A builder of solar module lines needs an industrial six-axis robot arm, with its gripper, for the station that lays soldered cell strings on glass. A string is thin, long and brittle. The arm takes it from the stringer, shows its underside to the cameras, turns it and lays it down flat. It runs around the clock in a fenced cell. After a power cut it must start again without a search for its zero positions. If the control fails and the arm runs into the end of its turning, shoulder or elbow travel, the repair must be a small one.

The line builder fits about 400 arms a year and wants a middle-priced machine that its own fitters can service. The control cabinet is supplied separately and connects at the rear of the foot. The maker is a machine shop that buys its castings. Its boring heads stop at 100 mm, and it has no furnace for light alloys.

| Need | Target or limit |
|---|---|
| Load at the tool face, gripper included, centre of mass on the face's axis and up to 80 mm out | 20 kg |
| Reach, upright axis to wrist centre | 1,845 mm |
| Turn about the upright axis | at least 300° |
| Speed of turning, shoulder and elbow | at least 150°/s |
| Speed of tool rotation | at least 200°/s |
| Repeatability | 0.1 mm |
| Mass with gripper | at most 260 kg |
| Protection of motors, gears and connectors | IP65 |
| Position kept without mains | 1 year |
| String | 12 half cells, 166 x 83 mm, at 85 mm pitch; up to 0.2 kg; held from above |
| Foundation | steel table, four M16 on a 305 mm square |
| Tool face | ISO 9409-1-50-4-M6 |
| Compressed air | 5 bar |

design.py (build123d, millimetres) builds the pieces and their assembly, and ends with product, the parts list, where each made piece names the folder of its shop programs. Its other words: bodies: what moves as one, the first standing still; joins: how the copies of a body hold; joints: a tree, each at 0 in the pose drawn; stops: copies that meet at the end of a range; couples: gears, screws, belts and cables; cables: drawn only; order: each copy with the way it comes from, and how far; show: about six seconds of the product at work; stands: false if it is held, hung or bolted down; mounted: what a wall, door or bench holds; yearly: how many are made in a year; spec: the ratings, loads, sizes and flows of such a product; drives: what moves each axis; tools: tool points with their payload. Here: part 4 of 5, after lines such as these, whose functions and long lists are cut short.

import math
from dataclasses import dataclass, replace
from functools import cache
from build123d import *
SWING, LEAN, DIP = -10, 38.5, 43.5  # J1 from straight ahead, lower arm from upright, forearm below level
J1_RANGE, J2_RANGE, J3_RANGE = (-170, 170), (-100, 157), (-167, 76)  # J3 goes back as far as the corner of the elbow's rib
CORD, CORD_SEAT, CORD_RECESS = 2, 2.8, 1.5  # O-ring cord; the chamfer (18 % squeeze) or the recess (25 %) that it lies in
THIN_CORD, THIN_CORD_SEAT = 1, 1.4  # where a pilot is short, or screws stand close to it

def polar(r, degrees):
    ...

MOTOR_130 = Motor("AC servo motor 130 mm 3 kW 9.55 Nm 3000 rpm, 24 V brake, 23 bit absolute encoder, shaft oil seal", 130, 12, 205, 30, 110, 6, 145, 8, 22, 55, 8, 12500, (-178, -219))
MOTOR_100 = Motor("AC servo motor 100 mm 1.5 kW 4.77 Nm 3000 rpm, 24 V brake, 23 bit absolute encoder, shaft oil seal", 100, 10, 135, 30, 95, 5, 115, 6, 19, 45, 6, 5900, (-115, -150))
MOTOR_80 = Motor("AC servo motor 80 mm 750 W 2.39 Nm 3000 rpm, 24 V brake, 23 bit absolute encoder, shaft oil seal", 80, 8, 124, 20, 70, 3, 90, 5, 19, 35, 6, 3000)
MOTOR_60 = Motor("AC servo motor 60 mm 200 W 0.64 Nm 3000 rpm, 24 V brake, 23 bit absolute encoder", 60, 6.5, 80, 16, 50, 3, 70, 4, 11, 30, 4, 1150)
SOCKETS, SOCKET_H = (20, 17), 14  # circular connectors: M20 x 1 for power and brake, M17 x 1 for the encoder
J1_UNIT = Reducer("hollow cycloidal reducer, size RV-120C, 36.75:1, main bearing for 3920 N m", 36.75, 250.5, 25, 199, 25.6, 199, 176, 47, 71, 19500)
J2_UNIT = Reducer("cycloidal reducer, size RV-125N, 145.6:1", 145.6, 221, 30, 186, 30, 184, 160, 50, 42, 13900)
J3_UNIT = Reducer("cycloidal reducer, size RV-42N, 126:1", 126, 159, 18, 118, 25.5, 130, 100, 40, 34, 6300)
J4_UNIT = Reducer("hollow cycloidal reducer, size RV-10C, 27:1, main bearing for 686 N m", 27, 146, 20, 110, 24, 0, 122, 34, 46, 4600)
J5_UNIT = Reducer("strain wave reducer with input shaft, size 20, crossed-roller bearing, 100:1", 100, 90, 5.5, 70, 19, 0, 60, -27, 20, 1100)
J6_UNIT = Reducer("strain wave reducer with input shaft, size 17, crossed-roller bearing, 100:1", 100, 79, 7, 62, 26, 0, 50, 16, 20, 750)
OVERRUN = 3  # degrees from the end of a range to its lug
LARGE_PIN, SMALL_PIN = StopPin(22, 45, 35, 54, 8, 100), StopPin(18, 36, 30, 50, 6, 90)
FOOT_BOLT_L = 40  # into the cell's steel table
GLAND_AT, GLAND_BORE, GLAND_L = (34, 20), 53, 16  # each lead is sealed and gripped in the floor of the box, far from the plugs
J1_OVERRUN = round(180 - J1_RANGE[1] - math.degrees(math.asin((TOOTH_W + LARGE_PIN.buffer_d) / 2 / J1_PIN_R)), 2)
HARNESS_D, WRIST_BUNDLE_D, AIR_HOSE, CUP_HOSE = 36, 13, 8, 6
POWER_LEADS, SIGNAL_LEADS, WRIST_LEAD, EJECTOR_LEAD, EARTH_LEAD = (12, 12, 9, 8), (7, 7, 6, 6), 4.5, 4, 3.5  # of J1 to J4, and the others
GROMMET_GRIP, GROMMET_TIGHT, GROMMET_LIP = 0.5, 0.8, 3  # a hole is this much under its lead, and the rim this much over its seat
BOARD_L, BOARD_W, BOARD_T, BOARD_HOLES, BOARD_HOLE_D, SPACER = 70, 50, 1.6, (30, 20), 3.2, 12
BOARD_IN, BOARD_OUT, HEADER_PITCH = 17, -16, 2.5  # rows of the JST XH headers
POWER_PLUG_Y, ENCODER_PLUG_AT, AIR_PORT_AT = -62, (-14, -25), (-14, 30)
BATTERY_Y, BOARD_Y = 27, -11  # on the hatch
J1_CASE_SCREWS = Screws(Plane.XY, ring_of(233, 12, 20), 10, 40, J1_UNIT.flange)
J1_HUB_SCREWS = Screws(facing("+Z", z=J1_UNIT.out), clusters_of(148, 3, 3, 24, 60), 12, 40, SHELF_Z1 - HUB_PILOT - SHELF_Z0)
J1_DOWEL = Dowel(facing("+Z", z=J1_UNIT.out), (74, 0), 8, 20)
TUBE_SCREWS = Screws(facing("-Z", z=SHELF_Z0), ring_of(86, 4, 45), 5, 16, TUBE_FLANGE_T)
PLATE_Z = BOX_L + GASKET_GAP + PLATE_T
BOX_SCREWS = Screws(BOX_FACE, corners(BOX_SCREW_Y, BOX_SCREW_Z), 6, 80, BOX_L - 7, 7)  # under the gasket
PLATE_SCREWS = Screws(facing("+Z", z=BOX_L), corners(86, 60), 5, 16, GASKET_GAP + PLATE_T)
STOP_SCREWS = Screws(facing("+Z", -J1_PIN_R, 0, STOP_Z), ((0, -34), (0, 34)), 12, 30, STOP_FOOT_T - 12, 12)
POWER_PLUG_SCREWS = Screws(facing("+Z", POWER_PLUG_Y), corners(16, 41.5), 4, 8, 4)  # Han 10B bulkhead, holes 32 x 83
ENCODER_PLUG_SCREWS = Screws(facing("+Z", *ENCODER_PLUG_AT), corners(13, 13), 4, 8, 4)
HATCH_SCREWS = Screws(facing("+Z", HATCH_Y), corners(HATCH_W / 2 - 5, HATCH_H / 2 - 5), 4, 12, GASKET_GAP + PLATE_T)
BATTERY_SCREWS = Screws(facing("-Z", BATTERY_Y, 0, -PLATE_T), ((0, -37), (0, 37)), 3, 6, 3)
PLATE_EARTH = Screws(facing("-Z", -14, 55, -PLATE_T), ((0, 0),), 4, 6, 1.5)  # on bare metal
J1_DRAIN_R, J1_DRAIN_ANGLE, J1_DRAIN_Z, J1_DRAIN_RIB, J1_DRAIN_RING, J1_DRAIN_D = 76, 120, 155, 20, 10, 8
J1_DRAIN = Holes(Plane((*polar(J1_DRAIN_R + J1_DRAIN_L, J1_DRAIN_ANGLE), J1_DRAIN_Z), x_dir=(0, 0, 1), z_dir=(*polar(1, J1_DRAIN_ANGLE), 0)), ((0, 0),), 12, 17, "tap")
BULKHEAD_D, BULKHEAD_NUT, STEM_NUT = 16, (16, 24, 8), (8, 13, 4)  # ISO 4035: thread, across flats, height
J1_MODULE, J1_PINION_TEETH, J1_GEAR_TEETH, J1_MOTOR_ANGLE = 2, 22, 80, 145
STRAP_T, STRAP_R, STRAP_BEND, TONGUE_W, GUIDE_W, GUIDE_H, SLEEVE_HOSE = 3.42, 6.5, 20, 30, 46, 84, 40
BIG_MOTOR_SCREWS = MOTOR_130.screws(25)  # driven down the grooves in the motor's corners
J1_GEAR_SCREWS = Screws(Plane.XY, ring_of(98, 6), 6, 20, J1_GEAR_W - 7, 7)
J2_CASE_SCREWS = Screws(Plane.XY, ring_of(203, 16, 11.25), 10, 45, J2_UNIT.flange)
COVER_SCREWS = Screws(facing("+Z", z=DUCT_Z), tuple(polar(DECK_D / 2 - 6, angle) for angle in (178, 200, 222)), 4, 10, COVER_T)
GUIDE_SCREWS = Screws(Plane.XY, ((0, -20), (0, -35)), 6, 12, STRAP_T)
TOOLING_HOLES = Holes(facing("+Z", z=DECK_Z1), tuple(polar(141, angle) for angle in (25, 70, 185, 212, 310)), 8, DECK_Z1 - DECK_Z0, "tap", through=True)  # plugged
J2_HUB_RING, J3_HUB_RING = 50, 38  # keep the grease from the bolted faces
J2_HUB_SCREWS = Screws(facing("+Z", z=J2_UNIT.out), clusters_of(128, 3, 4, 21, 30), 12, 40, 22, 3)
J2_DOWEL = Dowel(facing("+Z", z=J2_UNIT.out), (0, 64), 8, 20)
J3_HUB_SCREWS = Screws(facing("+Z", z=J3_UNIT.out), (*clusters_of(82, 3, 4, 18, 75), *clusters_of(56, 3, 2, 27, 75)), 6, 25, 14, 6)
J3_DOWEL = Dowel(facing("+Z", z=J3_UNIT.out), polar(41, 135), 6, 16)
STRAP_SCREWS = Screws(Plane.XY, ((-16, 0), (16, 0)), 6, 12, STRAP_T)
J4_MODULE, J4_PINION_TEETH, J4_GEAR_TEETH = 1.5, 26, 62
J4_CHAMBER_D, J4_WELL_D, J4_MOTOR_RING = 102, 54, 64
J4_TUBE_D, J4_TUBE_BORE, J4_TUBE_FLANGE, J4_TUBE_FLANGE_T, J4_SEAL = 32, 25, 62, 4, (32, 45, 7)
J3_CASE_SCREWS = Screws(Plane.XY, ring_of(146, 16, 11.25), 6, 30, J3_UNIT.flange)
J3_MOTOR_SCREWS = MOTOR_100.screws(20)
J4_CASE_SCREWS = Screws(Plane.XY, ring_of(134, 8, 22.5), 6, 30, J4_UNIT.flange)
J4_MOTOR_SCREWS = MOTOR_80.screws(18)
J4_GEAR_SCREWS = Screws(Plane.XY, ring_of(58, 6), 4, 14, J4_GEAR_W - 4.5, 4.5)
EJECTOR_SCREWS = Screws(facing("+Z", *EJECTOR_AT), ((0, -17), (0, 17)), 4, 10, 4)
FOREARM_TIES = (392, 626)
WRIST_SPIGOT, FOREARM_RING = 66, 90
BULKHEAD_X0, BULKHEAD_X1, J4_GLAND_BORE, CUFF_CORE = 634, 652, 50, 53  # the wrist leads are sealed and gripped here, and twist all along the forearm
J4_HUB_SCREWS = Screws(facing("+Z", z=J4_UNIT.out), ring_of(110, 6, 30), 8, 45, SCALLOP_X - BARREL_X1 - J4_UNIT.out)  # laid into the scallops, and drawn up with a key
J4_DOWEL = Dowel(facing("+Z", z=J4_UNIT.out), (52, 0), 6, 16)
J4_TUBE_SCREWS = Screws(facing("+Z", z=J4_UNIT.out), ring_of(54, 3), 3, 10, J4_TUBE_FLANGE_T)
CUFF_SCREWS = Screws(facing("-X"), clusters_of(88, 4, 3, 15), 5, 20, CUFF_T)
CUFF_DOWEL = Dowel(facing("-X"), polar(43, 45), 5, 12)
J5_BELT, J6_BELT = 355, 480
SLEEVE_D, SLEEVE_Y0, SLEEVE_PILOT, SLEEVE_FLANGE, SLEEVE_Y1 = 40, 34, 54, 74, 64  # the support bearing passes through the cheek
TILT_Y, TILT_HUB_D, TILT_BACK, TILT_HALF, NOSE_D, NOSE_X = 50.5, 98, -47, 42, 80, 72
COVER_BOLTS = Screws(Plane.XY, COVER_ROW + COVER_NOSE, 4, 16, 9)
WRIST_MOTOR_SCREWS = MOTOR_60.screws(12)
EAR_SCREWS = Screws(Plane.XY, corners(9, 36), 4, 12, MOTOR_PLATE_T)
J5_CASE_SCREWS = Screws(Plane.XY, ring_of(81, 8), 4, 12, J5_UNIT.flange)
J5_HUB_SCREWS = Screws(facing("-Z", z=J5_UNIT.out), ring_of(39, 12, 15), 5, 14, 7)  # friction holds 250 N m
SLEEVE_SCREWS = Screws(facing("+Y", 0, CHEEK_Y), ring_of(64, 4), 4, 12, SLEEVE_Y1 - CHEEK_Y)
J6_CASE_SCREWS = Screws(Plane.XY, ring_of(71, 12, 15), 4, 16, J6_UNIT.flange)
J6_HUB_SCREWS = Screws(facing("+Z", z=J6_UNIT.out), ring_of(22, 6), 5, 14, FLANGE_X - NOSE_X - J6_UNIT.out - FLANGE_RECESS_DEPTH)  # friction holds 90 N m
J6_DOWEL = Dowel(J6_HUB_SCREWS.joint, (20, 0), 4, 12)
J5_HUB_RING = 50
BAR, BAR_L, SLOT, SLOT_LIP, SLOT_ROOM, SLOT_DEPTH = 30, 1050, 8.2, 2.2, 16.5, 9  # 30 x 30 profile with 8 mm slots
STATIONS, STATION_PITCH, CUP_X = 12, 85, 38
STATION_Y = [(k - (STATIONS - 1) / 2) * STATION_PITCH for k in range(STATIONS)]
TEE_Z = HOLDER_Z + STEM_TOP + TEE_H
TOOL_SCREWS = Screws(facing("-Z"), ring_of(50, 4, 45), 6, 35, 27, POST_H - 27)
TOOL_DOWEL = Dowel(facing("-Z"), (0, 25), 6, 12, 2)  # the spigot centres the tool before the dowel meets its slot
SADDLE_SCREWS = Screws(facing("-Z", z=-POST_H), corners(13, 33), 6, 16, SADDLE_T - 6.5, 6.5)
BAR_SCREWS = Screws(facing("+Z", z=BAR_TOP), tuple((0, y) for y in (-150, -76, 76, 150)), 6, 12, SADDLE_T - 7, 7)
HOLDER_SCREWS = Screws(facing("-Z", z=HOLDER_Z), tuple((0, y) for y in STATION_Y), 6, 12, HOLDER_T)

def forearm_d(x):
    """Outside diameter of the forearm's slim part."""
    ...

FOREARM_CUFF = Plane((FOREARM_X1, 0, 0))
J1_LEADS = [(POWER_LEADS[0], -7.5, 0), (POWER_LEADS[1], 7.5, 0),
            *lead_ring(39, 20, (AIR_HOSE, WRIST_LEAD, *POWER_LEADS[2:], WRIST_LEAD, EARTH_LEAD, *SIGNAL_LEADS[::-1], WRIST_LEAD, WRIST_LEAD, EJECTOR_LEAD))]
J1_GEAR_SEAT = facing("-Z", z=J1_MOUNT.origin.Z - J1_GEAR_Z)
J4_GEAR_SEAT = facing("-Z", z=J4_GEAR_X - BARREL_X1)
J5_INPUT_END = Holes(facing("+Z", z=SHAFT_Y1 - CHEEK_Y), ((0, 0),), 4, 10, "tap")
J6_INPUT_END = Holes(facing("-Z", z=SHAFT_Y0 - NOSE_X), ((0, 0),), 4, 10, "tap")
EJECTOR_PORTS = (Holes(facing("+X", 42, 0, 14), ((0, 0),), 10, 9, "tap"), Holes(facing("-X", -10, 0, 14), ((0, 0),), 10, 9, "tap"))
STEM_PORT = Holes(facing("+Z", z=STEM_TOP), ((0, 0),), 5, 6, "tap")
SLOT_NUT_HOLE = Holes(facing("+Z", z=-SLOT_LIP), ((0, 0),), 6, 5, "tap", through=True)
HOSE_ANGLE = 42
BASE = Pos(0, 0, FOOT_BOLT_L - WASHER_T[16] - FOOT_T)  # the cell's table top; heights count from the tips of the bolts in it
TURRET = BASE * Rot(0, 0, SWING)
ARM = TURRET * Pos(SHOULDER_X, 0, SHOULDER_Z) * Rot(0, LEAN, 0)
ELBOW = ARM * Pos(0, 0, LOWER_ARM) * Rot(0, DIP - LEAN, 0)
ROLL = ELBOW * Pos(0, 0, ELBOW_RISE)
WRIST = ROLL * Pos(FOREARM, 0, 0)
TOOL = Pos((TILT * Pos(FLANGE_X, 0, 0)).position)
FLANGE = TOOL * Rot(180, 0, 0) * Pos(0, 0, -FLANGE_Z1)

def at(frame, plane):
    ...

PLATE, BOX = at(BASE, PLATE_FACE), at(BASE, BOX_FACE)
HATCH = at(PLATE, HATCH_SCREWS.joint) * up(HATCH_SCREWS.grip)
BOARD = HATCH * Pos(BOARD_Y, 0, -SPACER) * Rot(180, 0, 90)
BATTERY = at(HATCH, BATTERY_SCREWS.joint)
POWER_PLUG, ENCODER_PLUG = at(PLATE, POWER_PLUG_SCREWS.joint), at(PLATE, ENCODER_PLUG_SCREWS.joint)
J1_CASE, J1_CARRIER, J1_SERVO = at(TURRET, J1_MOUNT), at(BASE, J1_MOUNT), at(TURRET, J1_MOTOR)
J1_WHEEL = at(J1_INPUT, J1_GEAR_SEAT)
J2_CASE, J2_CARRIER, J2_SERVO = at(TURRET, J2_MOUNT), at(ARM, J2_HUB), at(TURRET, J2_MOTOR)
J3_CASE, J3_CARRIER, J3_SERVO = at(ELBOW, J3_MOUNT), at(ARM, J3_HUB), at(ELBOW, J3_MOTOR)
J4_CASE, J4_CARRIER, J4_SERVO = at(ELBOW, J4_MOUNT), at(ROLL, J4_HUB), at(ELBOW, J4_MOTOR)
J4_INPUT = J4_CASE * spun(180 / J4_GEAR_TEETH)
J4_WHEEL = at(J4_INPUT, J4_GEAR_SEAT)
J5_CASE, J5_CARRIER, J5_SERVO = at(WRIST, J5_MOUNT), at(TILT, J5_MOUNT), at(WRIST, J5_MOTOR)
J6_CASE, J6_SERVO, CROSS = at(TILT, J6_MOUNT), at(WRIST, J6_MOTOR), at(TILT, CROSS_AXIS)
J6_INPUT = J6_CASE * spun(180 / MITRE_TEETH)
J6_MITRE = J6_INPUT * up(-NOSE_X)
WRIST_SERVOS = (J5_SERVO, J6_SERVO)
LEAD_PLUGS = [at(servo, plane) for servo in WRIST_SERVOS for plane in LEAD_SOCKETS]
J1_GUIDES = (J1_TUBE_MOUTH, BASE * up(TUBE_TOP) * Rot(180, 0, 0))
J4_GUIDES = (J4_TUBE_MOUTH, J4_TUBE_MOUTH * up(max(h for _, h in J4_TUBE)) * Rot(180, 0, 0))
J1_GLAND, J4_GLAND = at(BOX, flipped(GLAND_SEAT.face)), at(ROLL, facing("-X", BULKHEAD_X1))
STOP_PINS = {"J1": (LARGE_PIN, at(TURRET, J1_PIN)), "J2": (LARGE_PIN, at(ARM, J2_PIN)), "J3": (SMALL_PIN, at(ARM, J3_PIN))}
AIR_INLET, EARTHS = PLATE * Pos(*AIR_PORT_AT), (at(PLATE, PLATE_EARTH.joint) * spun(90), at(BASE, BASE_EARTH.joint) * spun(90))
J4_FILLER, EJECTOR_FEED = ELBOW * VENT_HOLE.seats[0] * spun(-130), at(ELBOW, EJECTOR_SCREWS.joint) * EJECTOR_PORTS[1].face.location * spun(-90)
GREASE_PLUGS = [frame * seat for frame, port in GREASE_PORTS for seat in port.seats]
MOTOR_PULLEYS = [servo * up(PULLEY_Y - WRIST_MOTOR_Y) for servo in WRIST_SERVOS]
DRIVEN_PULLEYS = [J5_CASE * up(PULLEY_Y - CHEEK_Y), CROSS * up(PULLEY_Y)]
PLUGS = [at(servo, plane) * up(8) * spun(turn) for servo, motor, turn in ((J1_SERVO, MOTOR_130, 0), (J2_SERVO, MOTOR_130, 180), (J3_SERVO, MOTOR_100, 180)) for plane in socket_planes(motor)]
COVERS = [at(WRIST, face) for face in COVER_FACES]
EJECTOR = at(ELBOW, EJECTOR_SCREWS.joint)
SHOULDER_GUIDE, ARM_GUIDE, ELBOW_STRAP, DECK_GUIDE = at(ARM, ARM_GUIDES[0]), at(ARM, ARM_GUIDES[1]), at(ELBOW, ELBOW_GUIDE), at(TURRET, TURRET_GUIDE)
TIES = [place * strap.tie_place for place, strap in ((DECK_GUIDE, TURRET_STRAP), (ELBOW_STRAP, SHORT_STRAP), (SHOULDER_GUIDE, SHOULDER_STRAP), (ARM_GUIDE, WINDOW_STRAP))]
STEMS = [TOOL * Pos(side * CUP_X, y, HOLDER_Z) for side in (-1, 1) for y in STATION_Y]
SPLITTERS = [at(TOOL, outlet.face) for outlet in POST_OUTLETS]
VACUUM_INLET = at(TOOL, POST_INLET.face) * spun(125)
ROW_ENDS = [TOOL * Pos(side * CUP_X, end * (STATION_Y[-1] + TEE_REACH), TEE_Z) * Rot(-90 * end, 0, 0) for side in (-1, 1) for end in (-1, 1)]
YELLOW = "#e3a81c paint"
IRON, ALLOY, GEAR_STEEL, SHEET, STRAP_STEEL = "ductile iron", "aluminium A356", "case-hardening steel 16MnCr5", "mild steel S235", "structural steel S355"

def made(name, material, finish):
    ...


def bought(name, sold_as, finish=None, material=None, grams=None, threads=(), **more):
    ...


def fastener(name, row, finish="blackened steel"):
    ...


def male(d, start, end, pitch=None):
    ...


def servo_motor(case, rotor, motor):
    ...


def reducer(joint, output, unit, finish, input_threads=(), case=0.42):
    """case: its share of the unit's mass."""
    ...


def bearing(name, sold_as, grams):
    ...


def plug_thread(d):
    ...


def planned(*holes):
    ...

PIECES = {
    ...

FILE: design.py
    **made("Wrist body", ALLOY, YELLOW), **made("Wrist cover", ALLOY, YELLOW), **made("Tilt housing", ALLOY, YELLOW),
    **made("Stop block", "steel C45", "zinc steel"), **made("J1 cable tube", "steel C45", "steel"), **made("J4 cable tube", "steel C45", "steel"),
    **made("Box gasket", "rubber NBR", "black rubber"), **made("Connector plate", SHEET, YELLOW), **made("Turret cover", "steel DC01", YELLOW), **made("Battery board", "FR4", "green plastic"),
    **made("J1 centre gear", GEAR_STEEL, "steel"), **made("J1 pinion", GEAR_STEEL, "steel"), **made("J4 gear", GEAR_STEEL, "steel"), **made("J4 pinion", GEAR_STEEL, "steel"),
    **made("Turret strap", STRAP_STEEL, "#26282a paint"), **made("Shoulder strap", STRAP_STEEL, "#26282a paint"), **made("Short strap", STRAP_STEEL, "#26282a paint"),
    **made("Motor plate", SHEET, "zinc steel"), **made("Belt guide", "steel DC01", "zinc steel"), **made("Motor pulley", "aluminium 7075-T6", "aluminium"), **made("Driven pulley", "aluminium 7075-T6", "aluminium"),
    **made("Support sleeve", "steel C45", "steel"), **made("Cross shaft", "alloy steel 42CrMo4", "steel"), **made("Tool flange", "alloy steel 42CrMo4", "blackened steel"),
    **made("Tool post", "aluminium 6061-T6", "aluminium"), **made("Saddle", "aluminium 6061-T6", "aluminium"), **made("Bar", "aluminium 6063-T6", "aluminium"), **made("Cup holder", "aluminium 5052-H32", "aluminium"),
    **made("Stop pin", "alloy steel 42CrMo4", "blackened steel"), **made("Window strap", STRAP_STEEL, "#26282a paint"), **made("J3 stop pin", "alloy steel 42CrMo4", "blackened steel"),
    **made("Battery hatch", SHEET, YELLOW), **made("Hatch gasket", "rubber NBR", "black rubber"), **made("J1 grommet", "rubber NBR", "black rubber"), **made("J4 grommet", "rubber NBR", "black rubber"),
    **servo_motor("Large motor", "Large rotor", MOTOR_130), **servo_motor("J3 motor", "J3 rotor", MOTOR_100), **servo_motor("J4 motor", "J4 rotor", MOTOR_80), **servo_motor("Wrist motor", "Wrist rotor", MOTOR_60),
    **reducer("J1", "carrier", J1_UNIT, "steel", J1_GEAR_SCREWS.on(J1_GEAR_SEAT).tapped.threads()), **reducer("J2", "carrier", J2_UNIT, YELLOW), **reducer("J3", "carrier", J3_UNIT, YELLOW),
    **reducer("J4", "output", J4_UNIT, YELLOW, J4_GEAR_SCREWS.on(J4_GEAR_SEAT).tapped.threads(), 0.28), **reducer("J5", "output", J5_UNIT, "steel", J5_INPUT_END.threads()), **reducer("J6", "output", J6_UNIT, "blackened steel", J6_INPUT_END.threads()),
    **bearing("J1 bearing", "ball bearing 6814 C3, 70x90x10", 135), **bearing("Support bearing", "ball bearing 6808-2RS, 40x52x7", 33), **bearing("Shaft bearing", "BEARING 6901", None),
    **bought("J1 lip seal", "shaft seal 60x75x8", "black rubber", "rubber NBR", 18), **bought("J4 lip seal", "shaft seal 32x45x7", "black rubber", "rubber NBR", 8),
    **bought("J5 lip seal", "shaft seal 40x52x5", "black rubber", "rubber NBR", 7), **bought("Cross shaft seal", "shaft seal 15x21x3", "black rubber", "rubber NBR", 1), **bought("Shim", "shim ring DIN 988 12x18x0.5", "steel", "steel", 0.55),
    **{name: {"bought": f"ORING {bore}x{CORD}"} for name, bore in (("J1 case ring", J1_UNIT.pilot), ("J2 case ring", J2_UNIT.pilot), ("J3 case ring", J3_UNIT.pilot), ("J4 case ring", J4_UNIT.pilot),
                                                                 ("Large motor ring", MOTOR_130.pilot), ("J4 motor ring", J4_MOTOR_RING), ("J1 drain ring", J1_DRAIN_RING), ("J1 tube ring", J1_UNIT.bore), ("J2 hub ring", J2_HUB_RING),
                                                                 ("J3 hub ring", J3_HUB_RING), ("J4 tube ring", J4_TUBE_D), ("Forearm ring", FOREARM_RING), ("Cuff ring", WRIST_SPIGOT), ("J5 hub ring", J5_HUB_RING))},
    **{name: {"bought": f"ORING {bore}x{THIN_CORD}"} for name, bore in (("J3 motor ring", MOTOR_100.pilot), ("J5 case ring", J5_UNIT.pilot), ("Sleeve ring", SLEEVE_PILOT), ("J6 case ring", J6_UNIT.pilot))},
    **bought("J1 cable guide", "split snap-in cable bush 47 in 53", "black plastic", "PA6", 9), **bought("J4 cable guide", "split snap-in cable bush 21 in 25", "black plastic", "PA6", 3),
    **bought("Signal lead plug", "latching angled encoder plug, keyed, 6 poles", "black plastic", "PA6", 3), **bought("Signal plug", "angled circular encoder plug M17, keyed, 8 poles", "#c4c6c4 paint", "zinc", 50, plug_thread(SOCKETS[1])),
    **bought("Deck plug", "flush screw plug M8", YELLOW, "steel", 3, male(8, 0, -8)), **bought("Eye plug", "flush screw plug M16", YELLOW, "steel", 22, male(16, 0, -16)), **bought("J1 drain plug", "flush screw plug M12", YELLOW, "steel", 9, male(12, 0, -12)),
    **bought("Lead plug", "latching angled servo plug, keyed, 500 V 6 A", "black plastic", "PA6", 3), **bought("Earth lug", "earth ring terminal M4 with toothed washer", "zinc steel", "copper", 2), **fastener("Earth screw", PLATE_EARTH, "zinc steel"),
    **bought("Air inlet nut", "ISO4035 M16x1", "zinc steel"), **bought("Stem nut", "ISO4035 M8", "zinc steel"), **bought("Filler plug", "blanking plug for 8 mm push-in fitting", "black plastic", "plastic", 2),
    **bought("Mitre gear", "stock mitre gear, module 1.5, 24 teeth, hardened, bore 12 with keyway", "blackened steel", "steel", 70), **bought("Key", "parallel key DIN 6885 A 4x4x10", "steel", "steel", 1),
    **bought("J5 belt", f"toothed belt HTD {J5_BELT}-5M-9", "black rubber", "rubber CR", 13), **bought("J6 belt", f"toothed belt HTD {J6_BELT}-5M-9", "black rubber", "rubber CR", 17),
    **bought("J1 end washer", "shaft end washer 9x30x3", "steel", "steel", 15), **bought("J4 end washer", "shaft end washer 6.6x26x3", "steel", "steel", 12), **bought("End washer", "shaft end washer 4.5x16x1.5", "steel", "steel", 2),
    **bought("Motor plug", "angled circular plug M20, keyed, 630 V 28 A", "#c4c6c4 paint", "zinc", 70, plug_thread(SOCKETS[0])),
    **bought("Power plug", "heavy-duty connector size 10B, 6 x 40 A 690 V, 12 x 10 A 400 V and earth, bulkhead with hood", "#8d9194 paint", "aluminium", 520), **bought("Encoder plug", "circular connector, 37 poles of 5 A, keyed, flange socket with plug", "#b9bcbc paint", "zinc", 130),
    **bought("Battery pack", "lithium battery pack 3.6 V 5.4 Ah in holder, with keyed lead", "#28508c plastic", "plastic", 55), **bought("Board post", f"STANDOFF M3x{SPACER}"),
    **bought("Eye bolt", "eye bolt DIN 580 M16", "zinc steel", "steel", 280, male(16, 0, -27)), **bought("Grease plug", "screw plug M10 with sealing ring", YELLOW, "steel", 7, male(10, 0, -7)),
    **bought("Buffer", "polyurethane bush 22x32x25, 90 Shore A", "black rubber", "TPU", 13), **fastener("Stop pin screw", LARGE_PIN.screw, "zinc steel"), **fastener("Plate screw", PLATE_SCREWS, "zinc steel"),
    **bought("J3 buffer", "polyurethane bush 18x28x25, 90 Shore A", "black rubber", "TPU", 11), **fastener("J3 stop pin screw", SMALL_PIN.screw, "zinc steel"), **fastener("Hatch screw", HATCH_SCREWS, "zinc steel"),
    **bought("Harness tie", "cable tie 8 mm", "black plastic", "PA6", 3, flexible=True), **bought("Upper hose tie", "cable tie 6 x 370", "white plastic", "PA6", 3, flexible=True), **bought("Lower hose tie", "cable tie 6 x 320", "white plastic", "PA6", 3, flexible=True),
    **bought("Ejector", "vacuum ejector with 24 V supply and blow-off valves, check valve and vacuum switch", "aluminium", "aluminium", 110, planned(*EJECTOR_PORTS)), **bought("Silencer", "silencer M10", "black plastic", "plastic", 6, male(10, 0, -6)),
    **bought("Air elbow", "push-in elbow M10 for 8 mm hose", "black plastic", "brass", 14, male(10, 0, -6)), **bought("Air inlet", "push-in bulkhead union M16x1 for 8 mm hose", "zinc steel", "brass", 35, male(BULKHEAD_D, 0, -16, 1)),
    **bought("Tee", "push-in tee M5 for 6 mm hose", "#dcdcd6 plastic", "brass", 6, male(5, 0, -4)), **bought("Cup stem", "sprung suction cup stem M8, 6 mm stroke", "#4a4a4c paint", "brass", 14, male(8, 0, -10) + STEM_PORT.threads()),
    **bought("Suction cup", "flat suction cup 16 mm", "#7a2c24 rubber", "silicone", 1), **bought("Port plug", "blanking plug for 6 mm push-in fitting", "black plastic", "plastic", 1),
    **bought("Slot nut", "slot nut M6 for 8 mm slot", "zinc steel", "steel", 6, SLOT_NUT_HOLE.threads()),
    **bought("Foot washer", "ISO7089 M16", "blackened steel"), **fastener("Foot bolt", (16, FOOT_BOLT_L)), **fastener("Stop screw", STOP_SCREWS), **fastener("J1 tube screw", TUBE_SCREWS), **fastener("Box screw", BOX_SCREWS),
    **fastener("Plug screw", POWER_PLUG_SCREWS, "zinc steel"), **fastener("Board screw", (3, 6)), **fastener("Battery screw", BATTERY_SCREWS), **fastener("J1 carrier screw", J1_HUB_SCREWS), **fastener("J1 case screw", J1_CASE_SCREWS),
    **fastener("J1 gear screw", J1_GEAR_SCREWS), **fastener("Large motor screw", BIG_MOTOR_SCREWS), **fastener("J1 end screw", (8, 20)), **fastener("J2 case screw", J2_CASE_SCREWS, YELLOW), **fastener("J2 end screw", (8, 30)),
    **fastener("Turret cover screw", COVER_SCREWS, "zinc steel"), **fastener("Strap screw", STRAP_SCREWS, "zinc steel"), **fastener("J2 carrier screw", J2_HUB_SCREWS, YELLOW), **fastener("J3 carrier screw", J3_HUB_SCREWS, YELLOW),
    **fastener("J3 case screw", J3_CASE_SCREWS, YELLOW), **fastener("J3 motor screw", J3_MOTOR_SCREWS), **fastener("J3 end screw", (6, 25)), **fastener("J4 case screw", J4_CASE_SCREWS, YELLOW), **fastener("J4 gear screw", J4_GEAR_SCREWS),
    **fastener("J4 motor screw", J4_MOTOR_SCREWS), **fastener("J4 end screw", (6, 16)), **fastener("Ejector screw", EJECTOR_SCREWS), **fastener("Forearm screw", J4_HUB_SCREWS, YELLOW), **fastener("J4 tube screw", J4_TUBE_SCREWS),
    **fastener("Cuff screw", CUFF_SCREWS, YELLOW), **fastener("Wrist cover screw", COVER_BOLTS, YELLOW), **fastener("Wrist motor screw", WRIST_MOTOR_SCREWS), **fastener("Motor plate screw", EAR_SCREWS), **fastener("End screw", (4, 8)),
    **fastener("J5 case screw", J5_CASE_SCREWS), **fastener("Sleeve screw", SLEEVE_SCREWS), **fastener("J5 output screw", J5_HUB_SCREWS), **fastener("J6 case screw", J6_CASE_SCREWS, "zinc steel"), **fastener("Flange screw", J6_HUB_SCREWS),
    **fastener("Post screw", TOOL_SCREWS), **fastener("Saddle screw", SADDLE_SCREWS), **fastener("Bar screw", BAR_SCREWS), **fastener("Holder screw", HOLDER_SCREWS),
    **{f"{name} dowel": {"bought": f"ISO2338 {row.d}x{row.length}"} for name, row in (("J1", J1_DOWEL), ("J2", J2_DOWEL), ("J3", J3_DOWEL), ("J4", J4_DOWEL), ("Cuff", CUFF_DOWEL), ("J6", J6_DOWEL), ("Tool", TOOL_DOWEL))},
}


def one(*names):
    return [f"{name}-1" for name in names]


def many(name, count, first=1):
    count = count if isinstance(count, int) else len(count.at)
    return [f"{name}-{k}" for k in range(first, first + count)]


STOP_COPIES = {"J1": one("Stop pin", "Buffer", "Stop pin screw"), "J2": ["Stop pin-2", "Buffer-2", "Stop pin screw-2"], "J3": one("J3 stop pin", "J3 buffer", "J3 stop pin screw")}


def point(frame, x=0, y=0, z=0):
    return [round(v, 4) for v in (frame * Pos(x, y, z)).position]


def way(frame, x=0, y=0, z=1):
    return [round(v, 7) for v in ((frame * Pos(x, y, z)).position - frame.position).normalized()]


def hinge(name, on, moves, frame, axis=(0, 0, 1), span=None):
    return {"name": name, "type": "hinge", "on": on, "moves": moves, "at": point(frame), "axis": way(frame, *axis), **({"range": span} if span else {})}


def put(copies, frame=BASE, direction=(0, 0, 1), travel=60):
    return {"put": [copies] if isinstance(copies, str) else copies, "from": way(frame, *direction), "travel": travel}


def drive_in(name, frame, row, first=1, beyond=0):
    return put(many(name, row, first), at(frame, row.joint), travel=row.length + row.sunk + 2 + beyond)


def slip_in(name, frame, row):
    """Screws under a swelling: each is laid in from the side, then driven."""
    face = at(frame, row.joint)
    moves = lambda x, y: [[round(far * v, 3) for v in way(face, *heading)] for far, heading in ((row.length + 2, (0, 0, 1)), (50, (x, y, 0)))]
    return [{"put": [copy], "path": moves(*place)} for copy, place in zip(many(name, row), row.at)]


def group(name, *steps):
    return {"group": name, "steps": list(steps)}


def start(*copies):
    return {"put": list(copies)}


def cable(d, finish, *stations):
    """stations: (body, frame, points on it). The cable passes each point toward the next."""
    spots = [(body, Vector(point(frame, *p))) for body, frame, *points in stations for p in points]
    legs = [(b - a).normalized() for (_, a), (_, b) in zip(spots, spots[1:])]
    heads = [legs[0], *((a + b).normalized() for a, b in zip(legs, legs[1:])), legs[-1]]
    return {"d": d, "finish": finish, "through": [[body, [round(v, 1) for v in spot], [round(v, 3) for v in head]] for (body, spot), head in zip(spots, heads)]}


def service_loop(d, finish, leads, rise, *bends):
    """Spare length in the connector box, in bends of three diameters' radius, and the leads of J1_LEADS that it goes on in: each through its own hole, and into the harness."""
    (x, y, z), *others = [(GLAND_AT[0] + J1_LEADS[k][1], GLAND_AT[1] - J1_LEADS[k][2], GLAND_L + 2 * GROMMET_LIP) for k in leads]
    run = FilletPolyline(*bends, (x, y, z + rise), (x, y, z), radius=3 * d)
    shares = [k / 24 for k in range(25)]
    loop = {"d": d, "finish": finish, "through": [["base", point(BOX, *run @ share), way(BOX, *run % share)] for share in shares]}
    cores = [cable(3, finish, ("base", BOX, top, run @ shares[-4])) for top in others]
    sheathed = [cable(size, finish, ("base", J1_GLAND, (u, v, -2 * GROMMET_LIP), (u, v, GLAND_L), (u, v, GLAND_L + 8), (0.6 * u, 0.6 * v, 60))) for size, u, v in (J1_LEADS[k] for k in leads)]
    return loop, *cores, *sheathed


def tie_run(body, k, *stations):
    return body, TIES[k], *((0, along, SLEEVE_HOSE / 2 + 1) for along in stations)


def plug_end(body, k):
    return body, PLUGS[k], (0, 58, 29), (0, 38, 29)


DOWN = (0, 0, -1)
BLACK, ORANGE, GREY, EARTH = "black rubber", "#d9803c plastic", "#b4b6b4 plastic", "#9cb82c plastic"
J1_GEARING, J4_GEARING = J1_GEAR_TEETH / J1_PINION_TEETH, J4_GEAR_TEETH / J4_PINION_TEETH

BODIES = {
    "base": one("Base"),
    "turret": [*one("Turret", "J1 reducer case", "J1 case ring", "J1 bearing outer", "J1 lip seal", "J2 reducer case", "J2 case ring", "Turret cover", "Eye bolt", "Eye plug", "Turret strap", "Harness tie"), *STOP_COPIES["J1"], *many("J1 case screw", J1_CASE_SCREWS),
               *many("Large motor", 2), *many("Large motor ring", 2), *many("Large motor screw", 8), *many("J2 case screw", J2_CASE_SCREWS), *many("Motor plug", 2), *many("Signal plug", 2), *many("Turret cover screw", COVER_SCREWS), *many("Grease plug", 3),
               *many("Deck plug", TOOLING_HOLES), *many("Strap screw", 2)],
    "lower arm": [*one("Lower arm", "J2 reducer carrier", "J2 dowel", "J3 reducer carrier", "J3 dowel", "J2 hub ring", "J3 hub ring", "Shoulder strap", "Window strap"), *STOP_COPIES["J2"], *STOP_COPIES["J3"], *many("Harness tie", 2, 3),
                  *many("J2 carrier screw", J2_HUB_SCREWS), *many("J3 carrier screw", J3_HUB_SCREWS), *many("Strap screw", 4, 3), *many("Grease plug", 2, 4)],
    "elbow": [*one("Elbow housing", "J3 reducer case", "J3 case ring", "J3 motor", "J3 motor ring", "J4 reducer case", "J4 case ring", "J4 motor", "J4 motor ring", "J4 lip seal", "Ejector", "Silencer", "Filler plug", "Short strap"), "Harness tie-2", *many("Grease plug", 4, 6),
              *many("J3 case screw", J3_CASE_SCREWS), *many("J3 motor screw", 4), *many("J4 case screw", J4_CASE_SCREWS), *many("J4 motor screw", 4), "Motor plug-3", "Signal plug-3", *many("Strap screw", 2, 7), *many("Ejector screw", 2), *many("Air elbow", 2)],
    "forearm": [*one("Forearm", "J4 reducer output", "J4 dowel", "J4 cable tube", "J4 grommet", "J4 tube ring", "Forearm ring", "Cuff ring", "Upper hose tie", "Lower hose tie", "Wrist body", "Cuff dowel", "J5 belt", "J6 belt", "J5 reducer case", "Support sleeve", "Support bearing inner"),
                *one("J5 case ring", "Sleeve ring", "Cross shaft seal"), *many("J4 cable guide", 2), *many("Signal lead plug", 2),
                *many("Forearm screw", J4_HUB_SCREWS), *many("J4 tube screw", J4_TUBE_SCREWS), *many("Cuff screw", CUFF_SCREWS), *many("Wrist cover", 2), *many("Wrist cover screw", 2 * len(COVER_BOLTS.at)), *many("Wrist motor", 2), *many("Lead plug", 2), *many("Motor plate", 2),
                *many("Wrist motor screw", 8), *many("Motor plate screw", 8), *many("J5 case screw", J5_CASE_SCREWS), *many("Sleeve screw", SLEEVE_SCREWS), *many("Shaft bearing outer", 2)],
    "tilt": [*one("Tilt housing", "J5 reducer output", "J5 hub ring", "Support bearing outer", "J5 lip seal", "J6 reducer case", "J6 case ring"), *many("Grease plug", 2, 10), *many("J5 output screw", J5_HUB_SCREWS), *many("J6 case screw", J6_CASE_SCREWS)],

    "tool": [*one("J6 reducer output", "J6 dowel", "Tool flange", "Tool post", "Tool dowel", "Saddle", "Bar"), *many("Flange screw", J6_HUB_SCREWS), *many("Post screw", 4), *many("Saddle screw", 4), *many("Bar screw", 4), *many("Holder screw", STATIONS),
             *many("Slot nut", STATIONS + 4), *many("Cup holder", STATIONS), *many("Cup stem", len(STEMS)), *many("Stem nut", len(STEMS)), *many("Suction cup", len(STEMS)), *many("Tee", len(STEMS) + 2), *many("Port plug", 4), "Air elbow-3"],
    "J1 centre": [*one("J1 reducer input", "J1 centre gear", "J1 bearing inner"), *many("J1 gear screw", J1_GEAR_SCREWS)],
    "J1 rotor": one("Large rotor", "J1 pinion", "J1 end washer", "J1 end screw"),
    "J2 rotor": ["Large rotor-2", *one("J2 reducer input", "J2 end screw")],
    "J3 rotor": one("J3 rotor", "J3 reducer input", "J3 end screw"),
    "J4 input": [*one("J4 reducer input", "J4 gear"), *many("J4 gear screw", J4_GEAR_SCREWS)],
    "J4 rotor": one("J4 rotor", "J4 pinion", "J4 end washer", "J4 end screw"),
    "J5 input": [*one("J5 reducer input", "Driven pulley"), "Belt guide-3", "End screw-5"],
    "J5 rotor": [*one("Wrist rotor", "Motor pulley", "Belt guide"), "End screw-3"],
    "J6 input": ["J6 reducer input-1", "Mitre gear-2", "Shim-2", "Key-3", "End washer-2", "End screw-2"],
    "J6 cross": [*one("Cross shaft", "Mitre gear", "Shim", "End washer", "End screw"), *many("Key", 2), *many("Shaft bearing inner", 2), "Driven pulley-2", "Belt guide-4", "End screw-6"],
    "J6 rotor": ["Wrist rotor-2", "Motor pulley-2", "Belt guide-2", "End screw-4"],
}

JOINTS = [
    hinge("J1", "base", "turret", TURRET, span=[end - SWING for end in J1_RANGE]),
    hinge("J2", "turret", "lower arm", ARM, (0, 1, 0), [end - LEAN for end in J2_RANGE]),
    hinge("J3", "lower arm", "elbow", ELBOW, (0, 1, 0), [end - DIP + LEAN for end in J3_RANGE]),
    hinge("J4", "elbow", "forearm", ROLL, (1, 0, 0), [-180, 180]),
    hinge("J5", "forearm", "tilt", WRIST, (0, 1, 0), [-125 - 90 + DIP, 125 - 90 + DIP]),
    hinge("J6", "tilt", "tool", TOOL, DOWN, [-720 - SWING, 720 - SWING]),  # the axis's own range; with the bar's hose on, the controller keeps it to half a turn each way
    hinge("J1 centre", "turret", "J1 centre", J1_WHEEL), hinge("J1 rotor", "turret", "J1 rotor", J1_SERVO, DOWN),
    hinge("J2 rotor", "turret", "J2 rotor", J2_SERVO, DOWN), hinge("J3 rotor", "elbow", "J3 rotor", J3_SERVO, DOWN),
    hinge("J4 input", "elbow", "J4 input", J4_INPUT), hinge("J4 rotor", "elbow", "J4 rotor", J4_SERVO),
    hinge("J5 input", "forearm", "J5 input", DRIVEN_PULLEYS[0], DOWN), hinge("J5 rotor", "forearm", "J5 rotor", MOTOR_PULLEYS[0], DOWN),
    hinge("J6 input", "tilt", "J6 input", J6_INPUT), hinge("J6 cross", "tilt", "J6 cross", DRIVEN_PULLEYS[1]), hinge("J6 rotor", "forearm", "J6 rotor", MOTOR_PULLEYS[1]),
]

STOPS = [{"joint": joint, "at": end + side * beyond - posed, "between": [STOP_COPIES[joint][1], met]}
         for joint, span, posed, beyond, met in (("J1", J1_RANGE, SWING, J1_OVERRUN, "Stop block-1"), ("J2", J2_RANGE, LEAN, OVERRUN, "Turret-1"), ("J3", J3_RANGE, DIP - LEAN, OVERRUN, "Elbow housing-1"))
         for end, side in zip(span, (-1, 1))]

COUPLES = [
    {"follows": "J1 centre", "drive": "J1", "ratio": J1_UNIT.ratio, "between": one("J1 reducer input", "J1 reducer carrier"), "unit": True},
    {"follows": "J1 rotor", "drive": "J1 centre", "ratio": -J1_GEARING, "between": one("J1 pinion", "J1 centre gear")},
    {"follows": "J2 rotor", "drive": "J2", "ratio": J2_UNIT.ratio, "between": one("J2 reducer input", "J2 reducer carrier"), "unit": True},
    {"follows": "J3 rotor", "drive": "J3", "ratio": -J3_UNIT.ratio, "between": one("J3 reducer input", "J3 reducer carrier"), "unit": True},
    {"follows": "J4 input", "drive": "J4", "ratio": -J4_UNIT.ratio, "between": one("J4 reducer input", "J4 reducer output"), "unit": True},
    {"follows": "J4 rotor", "drive": "J4 input", "ratio": -J4_GEARING, "between": one("J4 pinion", "J4 gear")},
    {"follows": "J5 input", "drive": "J5", "ratio": -J5_UNIT.ratio, "between": one("J5 reducer input", "J5 reducer output"), "unit": True},
    {"follows": "J5 rotor", "drive": "J5 input", "between": one("Motor pulley", "Driven pulley"), "belt": "J5 belt-1"},
    {"follows": "J6 input", "drive": "J6", "ratio": -J6_UNIT.ratio, "between": one("J6 reducer input", "J6 reducer output"), "unit": True},
    {"follows": "J6 cross", "drive": "J6 input", "ratio": -1, "between": many("Mitre gear", 2)},
    {"follows": "J6 rotor", "drive": "J6 cross", "between": ["Motor pulley-2", "Driven pulley-2"], "belt": "J6 belt-1"},  # this rotor turns with J5 too, through the mitre pair
]

# rated: the motor's torque x ratio x efficiency (0.8 cycloidal, 0.74 strain wave, 0.9 more for the mitre pair), and no more than the reducer bears on average.
# peak: the reducer's limit for speeding up. Full speed takes 3,600 to 4,200 of the motors' 5,000 rpm.
# J2's peak tilts the bearing of J1 with 3,560 of its 3,920 N m. With the full load the controller holds J1 and J2 to 4 rad/s2 and J3 to 6; all at once tilt the bearing of J4
# with 630 of its 686 N m. An emergency stop at J1's peak torque gives up to 1,070 of the 1,372 that it bears for a moment.
# The 20 kg hold for a centre of mass up to 100 from the flange; further out the load falls, as J5's 47 N m allow.
DRIVES = [
    {"joint": "J1", "by": ["Large motor-1", "Large rotor-1"], "rated": 980, "peak": 2450, "speed": 170, "brake": True},
    {"joint": "J2", "by": ["Large motor-2", "Large rotor-2"], "rated": 1110, "peak": 3060, "speed": 170, "brake": True},
    {"joint": "J3", "by": one("J3 motor", "J3 rotor"), "rated": 410, "peak": 1020, "speed": 170, "brake": True},
    {"joint": "J4", "by": one("J4 motor", "J4 rotor"), "rated": 98, "peak": 245, "speed": 350, "brake": True},
    {"joint": "J5", "by": one("Wrist motor", "Wrist rotor"), "rated": 47, "peak": 105, "speed": 230, "brake": True},
    {"joint": "J6", "by": ["Wrist motor-2", "Wrist rotor-2"], "rated": 42, "peak": 70, "speed": 230, "brake": True, "with": "J5"},
]

JOINS = [
    ["J1 bearing inner-1", "J1 centre gear-1", "press"], ["J1 lip seal-1", "Turret-1", "press"], ["J4 lip seal-1", "Elbow housing-1", "press"],
    ["Support bearing outer-1", "Tilt housing-1", "press"], ["J5 lip seal-1", "Tilt housing-1", "press"], ["Cross shaft seal-1", "Support sleeve-1", "press"],
    *([buffer_copy, pin_copy, "press"] for pin_copy, buffer_copy, _ in STOP_COPIES.values()),
    ["Shaft bearing outer-1", "Support sleeve-1", "press"], *([ring_copy, "Cross shaft-1", "press"] for ring_copy in many("Shaft bearing inner", 2)),  # the inner rings are push fits that the end screws clamp
    *([f"{joint} dowel-1", f"{seat}-1", "press"] for joint, seat in (("J1", "J1 reducer carrier"), ("J2", "J2 reducer carrier"), ("J3", "J3 reducer carrier"), ("J4", "J4 reducer output"), ("Cuff", "Wrist body"), ("J6", "J6 reducer output"), ("Tool", "Tool flange"))),
    *([post, "Battery hatch-1", "press"] for post in many("Board post", 4)),
    *([cup_copy, stem_copy, "snap"] for cup_copy, stem_copy in zip(many("Suction cup", len(STEMS)), many("Cup stem", len(STEMS)))),
    *([plug, f"Tee-{k}", "press"] for plug, k in zip(many("Port plug", 4), (1, STATIONS, STATIONS + 1, 2 * STATIONS))), ["Filler plug-1", "Air elbow-2", "press"],  # the fittings' collets grip them
    ["J1 grommet-1", "Connector box-1", "press"], ["J4 grommet-1", "Forearm-1", "press"], *([bush, f"{joint} cable tube-1", "snap"] for joint in ("J1", "J4") for bush in many(f"{joint} cable guide", 2)),
    *([f"{plug}-{k}", f"Wrist motor-{k}", "snap"] for plug in ("Lead plug", "Signal lead plug") for k in (1, 2)),
    *([cover, "Wrist body-1", "glue"] for cover in many("Wrist cover", 2)),  # screwed, and bedded in silicone sealant that parts for service
    *([tie, strap, "tie"] for tie, strap in zip(many("Harness tie", 4), one("Turret strap", "Short strap", "Shoulder strap", "Window strap"))), ["Upper hose tie-1", "Forearm-1", "tie"], ["Lower hose tie-1", "Forearm-1", "tie"],
]


def wrist_drive(k):
    servo = WRIST_SERVOS[k - 1]
    return group(f"wrist motor {k}", start(f"Wrist motor-{k}", f"Wrist rotor-{k}"), put(f"Motor plate-{k}", servo), drive_in("Wrist motor screw", servo, WRIST_MOTOR_SCREWS, 4 * k - 3),
                 put(f"Motor pulley-{k}", servo))


def stop_fitted(joint):
    (pin_copy, buffer_copy, screw_copy), (stop, place) = STOP_COPIES[joint], STOP_PINS[joint]
    return group(f"{joint} stop", start(pin_copy), put(buffer_copy, place, DOWN, stop.seat + stop.out)), put(f"@{joint} stop", place, travel=stop.seat + 30), put(screw_copy, place, travel=stop.screw_length + 12)


def unit_of(joint, output):
    return one(f"{joint} reducer case", f"{joint} reducer {output}", f"{joint} reducer input")


def tied(name):
    return {"put": [name], "in_place": "tied"}


ORDER = [
    start("Base-1"),
    group("J1 reducer", start(*unit_of("J1", "carrier")), put("J1 dowel-1", J1_CASE), put("J1 case ring-1", J1_CASE, DOWN), put("J1 centre gear-1", J1_WHEEL), drive_in("J1 gear screw", J1_WHEEL, J1_GEAR_SCREWS),
          put(one("J1 bearing inner", "J1 bearing outer"))),
    group("turret", start("Turret-1"), put("J1 lip seal-1", BASE, DOWN, 130), put("@J1 reducer", J1_CASE, travel=130), drive_in("J1 case screw", J1_CASE, J1_CASE_SCREWS), *stop_fitted("J1"),
          put(["Eye plug-1", *many("Deck plug", TOOLING_HOLES)], travel=20)),
    put("J1 drain plug-1", at(BASE, J1_DRAIN.face), travel=20), put(one("J1 tube ring", "J1 drain ring")), put("@turret", travel=100), drive_in("J1 carrier screw", J1_CARRIER, J1_HUB_SCREWS),
    put("J1 cable tube-1", BASE, DOWN, 330), drive_in("J1 tube screw", BASE, TUBE_SCREWS), *(put(f"J1 cable guide-{k}", place, DOWN, 20) for k, place in enumerate(J1_GUIDES, 1)),
    put("Earth lug-2", BASE, DOWN), put("Earth screw-2", BASE, DOWN),
    put(many("Foot washer", 4), travel=10), put(many("Foot bolt", 4), travel=50),
    put("Stop block-1"), drive_in("Stop screw", BASE, STOP_SCREWS),
    group("hatch", start("Battery hatch-1"), put(many("Board post", 4), HATCH, travel=20), put("Battery board-1", BOARD), put(many("Board screw", 4), BOARD, travel=10), put("Battery pack-1", BATTERY),
          drive_in("Battery screw", HATCH, BATTERY_SCREWS)),
    group("connector plate", start("Connector plate-1"), put("Earth lug-1", BATTERY), put("Earth screw-1", BATTERY), put(one("Power plug", "Encoder plug", "Air inlet"), PLATE), put("Air inlet nut-1", BATTERY),
          drive_in("Plug screw", PLATE, POWER_PLUG_SCREWS), drive_in("Plug screw", PLATE, ENCODER_PLUG_SCREWS, 5)),
    put("Connector box-1", PLATE), drive_in("Box screw", BASE, BOX_SCREWS), put("J1 grommet-1", PLATE, travel=80), put("Box gasket-1", PLATE), put("@connector plate", PLATE), drive_in("Plate screw", BOX, PLATE_SCREWS),
    put("Hatch gasket-1", PLATE), put("@hatch", PLATE), drive_in("Hatch screw", PLATE, HATCH_SCREWS),
    put("Turret cover-1"), drive_in("Turret cover screw", TURRET, COVER_SCREWS), put(["Eye bolt-1", *many("Grease plug", 2)], travel=40), put("Grease plug-3", GREASE_PLUGS[2]),
    put("Turret strap-1"), drive_in("Strap screw", DECK_GUIDE, GUIDE_SCREWS),
    group("J1 motor", start(*one("Large motor", "Large rotor")), put("Large motor ring-1", J1_SERVO, travel=70), put("J1 pinion-1", J1_SERVO), put("J1 end washer-1", J1_SERVO), put("J1 end screw-1", J1_SERVO)),
    put("@J1 motor", travel=90), drive_in("Large motor screw", J1_SERVO, BIG_MOTOR_SCREWS),
    put("J2 case ring-1", J2_CASE), put(unit_of("J2", "carrier"), J2_CASE, travel=110), drive_in("J2 case screw", J2_CASE, J2_CASE_SCREWS),
    put("Large motor ring-2", J2_SERVO, DOWN), put(["Large motor-2", "Large rotor-2"], J2_SERVO, DOWN, 80), drive_in("Large motor screw", J2_SERVO, BIG_MOTOR_SCREWS, 5), put("J2 end screw-1", J2_SERVO, travel=110),
    *(put([f"Motor plug-{k}", f"Signal plug-{k}"], PLUGS[2 * k - 1], travel=20) for k in (1, 2)),
    group("lower arm", start("Lower arm-1"), *stop_fitted("J2"), *stop_fitted("J3"), put(many("Grease plug", 2, 4), J2_CARRIER, travel=90)),
    put(one("J2 dowel", "J2 hub ring"), J2_CARRIER), put("@lower arm", J2_CARRIER), drive_in("J2 carrier screw", J2_CARRIER, J2_HUB_SCREWS),
    put(one("Shoulder strap", "Window strap"), SHOULDER_GUIDE), drive_in("Strap screw", SHOULDER_GUIDE, STRAP_SCREWS, 3), drive_in("Strap screw", ARM_GUIDE, STRAP_SCREWS, 5),
    group("J4 reducer", start(*unit_of("J4", "output")), put("J4 case ring-1", J4_CASE, DOWN), put("J4 gear-1", J4_WHEEL), drive_in("J4 gear screw", J4_WHEEL, J4_GEAR_SCREWS)),
    group("J4 motor", start(*one("J4 motor", "J4 rotor")), put("J4 motor ring-1", J4_SERVO), put("J4 pinion-1", J4_SERVO), put("J4 end washer-1", J4_SERVO), put("J4 end screw-1", J4_SERVO)),
    group("elbow", start("Elbow housing-1"), put("J4 lip seal-1", J4_CASE, travel=70), put("@J4 reducer", J4_CASE, travel=70), drive_in("J4 case screw", J4_CASE, J4_CASE_SCREWS), put("J4 tube ring-1", J4_CASE), put("J4 cable tube-1", J4_CASE, travel=120),
          drive_in("J4 tube screw", J4_CARRIER, J4_TUBE_SCREWS), *(put(f"J4 cable guide-{k}", place, DOWN, 20) for k, place in enumerate(J4_GUIDES, 1)), put("@J4 motor", J4_SERVO, DOWN), drive_in("J4 motor screw", J4_SERVO, J4_MOTOR_SCREWS),
          put("J3 case ring-1", J3_CASE), put(unit_of("J3", "carrier"), J3_CASE, travel=80), drive_in("J3 case screw", J3_CASE, J3_CASE_SCREWS),
          put("J3 motor ring-1", J3_SERVO, DOWN, 20), put(one("J3 motor", "J3 rotor"), J3_SERVO, DOWN, 200), drive_in("J3 motor screw", J3_SERVO, J3_MOTOR_SCREWS), put("J3 end screw-1", J3_SERVO, travel=80),
          put(["Motor plug-3", "Signal plug-3"], PLUGS[4], travel=20), put(one("J3 dowel", "J3 hub ring"), J3_CARRIER), *(put(f"Grease plug-{k}", GREASE_PLUGS[k - 1], travel=20) for k in (6, 7, 8, 9)),
          put("Air elbow-2", J4_FILLER), put("Filler plug-1", J4_FILLER, (0, 1, 0), 20),
          put("Short strap-1", ELBOW_STRAP), drive_in("Strap screw", ELBOW_STRAP, STRAP_SCREWS, 7), put("Ejector-1", EJECTOR), drive_in("Ejector screw", ELBOW, EJECTOR_SCREWS),
          put("Silencer-1", EJECTOR, (1, 0, 0), 15), put("Air elbow-1", EJECTOR, (-1, 0, 0), 15)),
    put("@elbow", J3_CARRIER, DOWN), drive_in("J3 carrier screw", J3_CARRIER, J3_HUB_SCREWS),
    put(one("J4 dowel", "Forearm ring"), J4_CARRIER), put("Forearm-1", J4_CARRIER), *slip_in("Forearm screw", J4_CARRIER, J4_HUB_SCREWS), put("J4 grommet-1", J4_CARRIER),
    group("cross shaft", start("Cross shaft-1"), put(one("Shaft bearing inner", "Shaft bearing outer"), CROSS, DOWN)),
    group("sleeve", start("Support sleeve-1"), put("Cross shaft seal-1", CROSS, travel=15), put("@cross shaft", CROSS, DOWN, 70), put(["Shaft bearing inner-2", "Shaft bearing outer-2"], CROSS), put("Shim-1", CROSS, DOWN),
          put(many("Key", 2), CROSS, (1, 0, 0), 10), put("Mitre gear-1", CROSS, DOWN), put("End washer-1", CROSS, DOWN), put("End screw-1", CROSS, DOWN), put("Sleeve ring-1", CROSS, DOWN)),
    group("J6 reducer", start(*unit_of("J6", "output")), put("Shim-2", J6_CASE, DOWN), put("Key-3", J6_MITRE, (1, 0, 0), 10), put("Mitre gear-2", J6_CASE, DOWN), put("End washer-2", J6_CASE, DOWN), put("End screw-2", J6_CASE, DOWN), put("J6 case ring-1", J6_CASE, DOWN, 70)),
    group("J5 reducer", start(*unit_of("J5", "output")), put(one("J5 case ring", "J5 hub ring"), J5_CASE, DOWN)),
    wrist_drive(1), wrist_drive(2),
    group("wrist", start("Wrist body-1"), put("Tilt housing-1", WRIST, (1, 0, 0), 130), put("@J5 reducer", J5_CASE), drive_in("J5 case screw", J5_CASE, J5_CASE_SCREWS), drive_in("J5 output screw", J5_CARRIER, J5_HUB_SCREWS, beyond=2 * TILT_Y),
          put(many("Grease plug", 2, 10), GREASE_PLUGS[9], travel=20), put(one("Support bearing inner", "Support bearing outer"), CROSS), put("J5 lip seal-1", CROSS),
          put("@sleeve", CROSS, travel=70), drive_in("Sleeve screw", WRIST, SLEEVE_SCREWS), put("@J6 reducer", J6_CASE, travel=80), drive_in("J6 case screw", J6_CASE, J6_CASE_SCREWS),
          {"put": ["@wrist motor 2"], "path": [[round(11 * v, 3) for v in way(WRIST, 1, 0, 0)], [round(130 * v, 3) for v in way(WRIST, 0, 1, 0)]]}, drive_in("Motor plate screw", J6_SERVO, EAR_SCREWS, 5),
          put("@wrist motor 1", J5_SERVO, travel=130), drive_in("Motor plate screw", J5_SERVO, EAR_SCREWS), *(put([f"Lead plug-{k}", f"Signal lead plug-{k}"], LEAD_PLUGS[2 * k - 1], travel=30) for k in (1, 2)),
          *(step for k, (pulley_place, belt_copy) in enumerate(zip(DRIVEN_PULLEYS, one("J5 belt", "J6 belt")), 1) for step in (
              put(f"Driven pulley-{k}", pulley_place), put(belt_copy, pulley_place), put([f"Belt guide-{k}", f"Belt guide-{k + 2}"], pulley_place), put([f"End screw-{k + 2}", f"End screw-{k + 4}"], pulley_place),
              put(f"Wrist cover-{k}", COVERS[k - 1]), drive_in("Wrist cover screw", COVERS[k - 1], COVER_BOLTS, 1 + (k - 1) * len(COVER_BOLTS.at)))),
          put(one("Cuff dowel", "Cuff ring"), WRIST, (-1, 0, 0)), put("J6 dowel-1", FLANGE), put("Tool flange-1", FLANGE), drive_in("Flange screw", FLANGE, J6_HUB_SCREWS)),
    put("@wrist", WRIST, (1, 0, 0)), *slip_in("Cuff screw", at(ROLL, FOREARM_CUFF), CUFF_SCREWS),
    put("Tool dowel-1", TOOL, DOWN), put("Tool post-1", TOOL, DOWN), put(many("Post screw", 4), TOOL, DOWN, 120), *(put(f"Tee-{len(STEMS) + k}", place) for k, place in enumerate(SPLITTERS, 1)), put("Air elbow-3", VACUUM_INLET),
    group("bar", start("Bar-1"), put(many("Slot nut", 4 + STATIONS), TOOL, (0, 1, 0), BAR_L), put(many("Cup holder", STATIONS), TOOL, DOWN), drive_in("Holder screw", TOOL, HOLDER_SCREWS),
          put(many("Cup stem", len(STEMS)), TOOL), put(many("Stem nut", len(STEMS)), TOOL, DOWN), put(many("Tee", len(STEMS)), TOOL), put(many("Suction cup", len(STEMS)), TOOL, DOWN),
          *(put(f"Port plug-{k}", place) for k, place in enumerate(ROW_ENDS, 1))),
    put("Saddle-1", TOOL, DOWN), drive_in("Saddle screw", TOOL, SADDLE_SCREWS), put("@bar", TOOL, DOWN), drive_in("Bar screw", TOOL, BAR_SCREWS),
    *(tied(name) for name in (*many("Harness tie", 4), "Upper hose tie-1", "Lower hose tie-1")),
]

HOSE_WAY = [(x, *polar(forearm_d(x) / 2 + 5, HOSE_ANGLE)) for x in (FOREARM_TIES[0], 470, 550, 600, FOREARM_TIES[1])]
J1_BRANCH, J4_BRANCH, WRIST_BRANCH = ("turret", TURRET, (-4, -4, 332)), tie_run("elbow", 1, -22), ("forearm", ROLL, (BULKHEAD_X0 - 40, 0, 0))
PLUG_BACK_Z, AIR_BACK_Z, EARTH_LUG_Z = PLATE_Z - 14, PLATE_Z - 24, PLATE_Z - 8  # of the power plug, the air inlet and the earth lug, in the box
BOARD_BACK_Z = PLATE_Z + HATCH_SCREWS.grip - SPACER - BOARD_T
CUP_ROWS = [[(side * CUP_X, y, TEE_Z) for y in STATION_Y] for side in (-1, 1)]

# Supply, all from the cabinet, which is left out: it holds the fuses and the drives' overload trips, and its two-channel stop circuit (stop buttons, gate switch,
# enabling switch) cuts the drives' torque and the brake rail. The arm works inside the cell's locked fence. Peaks last under 3 s.
#   drives 1 and 2    3 x 0..400 V, 9 A rated, 25 A peak     power plug, six 40 A contacts - harness, 2.5 mm2 - Motor plug-1 and -2 (J1, J2)
#   drive 3           3 x 0..400 V, 4.7 A rated, 10 A peak   power plug, three 10 A contacts - harness, 1.5 mm2 - Motor plug-3 (J3)
#   drive 4           3 x 0..400 V, 2.4 A rated, 5 A peak    power plug, three 10 A contacts - harness, 1 mm2 - lead box of J4
#   drives 5 and 6    3 x 0..400 V, 0.8 A rated, 2 A peak    power plug, six 10 A contacts - harness - wrist bundle, 0.5 mm2 - Lead plug-1 and -2
#   brakes            24 V, 4 A, an output of each drive     encoder plug, six poles and two returns - a pair in each motor's power lead
#   encoders          5 V, 0.9 A, an input of each drive     encoder plug, 24 poles - shielded pairs - Signal plug-1 to -3, the lead of J4, Signal lead plug-1 and -2
#   encoder back-up   3.6 V, 0.3 mA                          Battery pack - Battery board (diodes, 50 mA fuse) - a pair in each encoder lead
#   earth             2.5 mm2                                power plug - Earth lug-1 (plate) - harness - Earth lug-2 (base); a core in each power lead earths its motor, and that its link
#   ejector           24 V, 0.2 A                            encoder plug, five poles - harness - two valves and the vacuum switch
#   air               0.5 MPa                                Air inlet - harness - Air elbow-1 - Ejector; vacuum by the forearm hose, Tool post and tees to 24 cups of 12 N each
# All leads are torsion cable for 360 degrees a metre. They lie loose in both cable tubes: J1 twists 650 of them between the box's grommet and the turret's tie
# (260 degrees a metre), and J4 610 between the elbow's tie and the cuff's grommet (295). Two ties on the lower arm keep the slack of J2 and of J3 apart.
# In the connector box the sheaths end over the grommet, and the cores go on in laced loops of 200 to 290, so that the plate comes 130 off the box to be wired, and the hatch 130 off the plate.
CABLES = [
    cable(24, BLACK, ("base", POWER_PLUG, (0, 0, 112), (0, 0, 160), (-20, 40, 280), (-60, 76, 420))),
    cable(14, "#8c8e90 plastic", ("base", ENCODER_PLUG, (0, 0, 72), (0, 0, 130), (-10, 50, 270), (-30, 106, 420))),
    cable(AIR_HOSE, BLACK, ("base", AIR_INLET, (0, 0, 14), (0, 0, 50), (10, 40, 200), (10, 56, 420))),
    *service_loop(8, ORANGE, (0,), 29, (-53, 20, PLUG_BACK_Z), (-53, 20, 36), (-54, -40, 36), (23, -41, 47)),
    *service_loop(8, ORANGE, (1,), 26, (-71, 0, PLUG_BACK_Z), (-71, 0, 38), (-71, -57, 39), (44, -57, 46)),
    *service_loop(8, ORANGE, (4, 3, 5, 6), 28, (-62, 10, PLUG_BACK_Z), (-62, 10, 37), (-62, -49, 39), (34, -49, 50)),
    *service_loop(7, BLACK, (9, 8, 10, 11), 40, (-10, -25, PLUG_BACK_Z + 2), (-10, -25, 13), (-55, -4, 13), (-54, 41, 22)),
    *service_loop(7, BLACK, (12, 13, 14), 46, (-18, -25, PLUG_BACK_Z + 2), (-18, -25, 16), (-68, -16, 15), (-57, 63, 23)),
    *service_loop(AIR_HOSE, BLACK, (2,), 37, (*AIR_PORT_AT, AIR_BACK_Z), (*AIR_PORT_AT, 27), (14, -48, 16), (69, -50, 34)),
    *service_loop(EARTH_LEAD, EARTH, (7,), 18, (-30, 55, EARTH_LUG_Z), (-54, 55, EARTH_LUG_Z), (-53, 58, 30), (-36, -27, 32)),
    service_loop(5, BLACK, (12,), 33, (63, 0, BOARD_BACK_Z), (63, 0, 22), (106, -7, 21), (99, 48, 28))[0],
    cable(EARTH_LEAD, EARTH, ("base", POWER_PLUG, (0, 28, -14), (0, 30, -22), (2, 40, -27), (8, 50, -20), (18, 55, -10)), ("base", EARTHS[0], (0, 16, 3))),
    cable(EARTH_LEAD, EARTH, ("base", BASE, (-28, 6, 64), (-40, -24, 84), (-72, -52, 116)), ("base", EARTHS[1], (0, 34, 7), (0, 16, 3))),
    *(cable(1.6, finish, ("base", HATCH, (BATTERY_Y - 9, z, -34), (BATTERY_Y - 16, z, -32), (BOARD_Y + 6, z, -27), (BOARD_Y - 10, z / 2, -25), (BOARD_Y - BOARD_IN, z / 6, -SPACER - BOARD_T)))
      for finish, z in (("#b03028 plastic", 3 * HEADER_PITCH), (BLACK, -3 * HEADER_PITCH))),
    cable(HARNESS_D, BLACK, ("base", J1_GLAND, (0, 0, 52)),
          ("base", BASE, (-150, 32, 64), (-122, 27, 52), (-92, 20, 43), (-59, 13, 46), (-28, 6, 64), (-7, 2, 95), (0, 0, 132), (0, 0, 170), (0, 0, 285), (0, 0, 305)), J1_BRANCH, ("turret", TURRET, (-19, -19, 352), (-38, -39, 359))),
    # The sleeve leaves the turret under the lower arm's lowest place, and meets the arm on J2's axis.
    cable(SLEEVE_HOSE, GREY, ("turret", TURRET, (-36, -37, 359), (-56, -60, 351), (-70, -86, 328)), tie_run("turret", 0, 14, -14),
          ("turret", TURRET, (-82, -160, 260), (-62, -197, 244), (-16, -225, 243), (40, -237, 263), (84, -240, 312), (118, -236, 372)), tie_run("lower arm", 2, 22, -18),
          ("lower arm", ARM, (12, -187, 50), (33, -173, 88), (43, -173, 132), (30, -166, 205), (0, -163, 320), (0, -163, 490), (0, -170, 546)), tie_run("lower arm", 3, -12, 14),
          ("lower arm", ARM, (-8, -245, 628), (-2, -260, 678), (30, -243, 747)), tie_run("elbow", 1, 56, 0, -22)),
    cable(12, ORANGE, J1_BRANCH, ("turret", TURRET, (-16, -30, 376), (-32, -66, 424), (-56, -74, 470)), plug_end("turret", 0)),
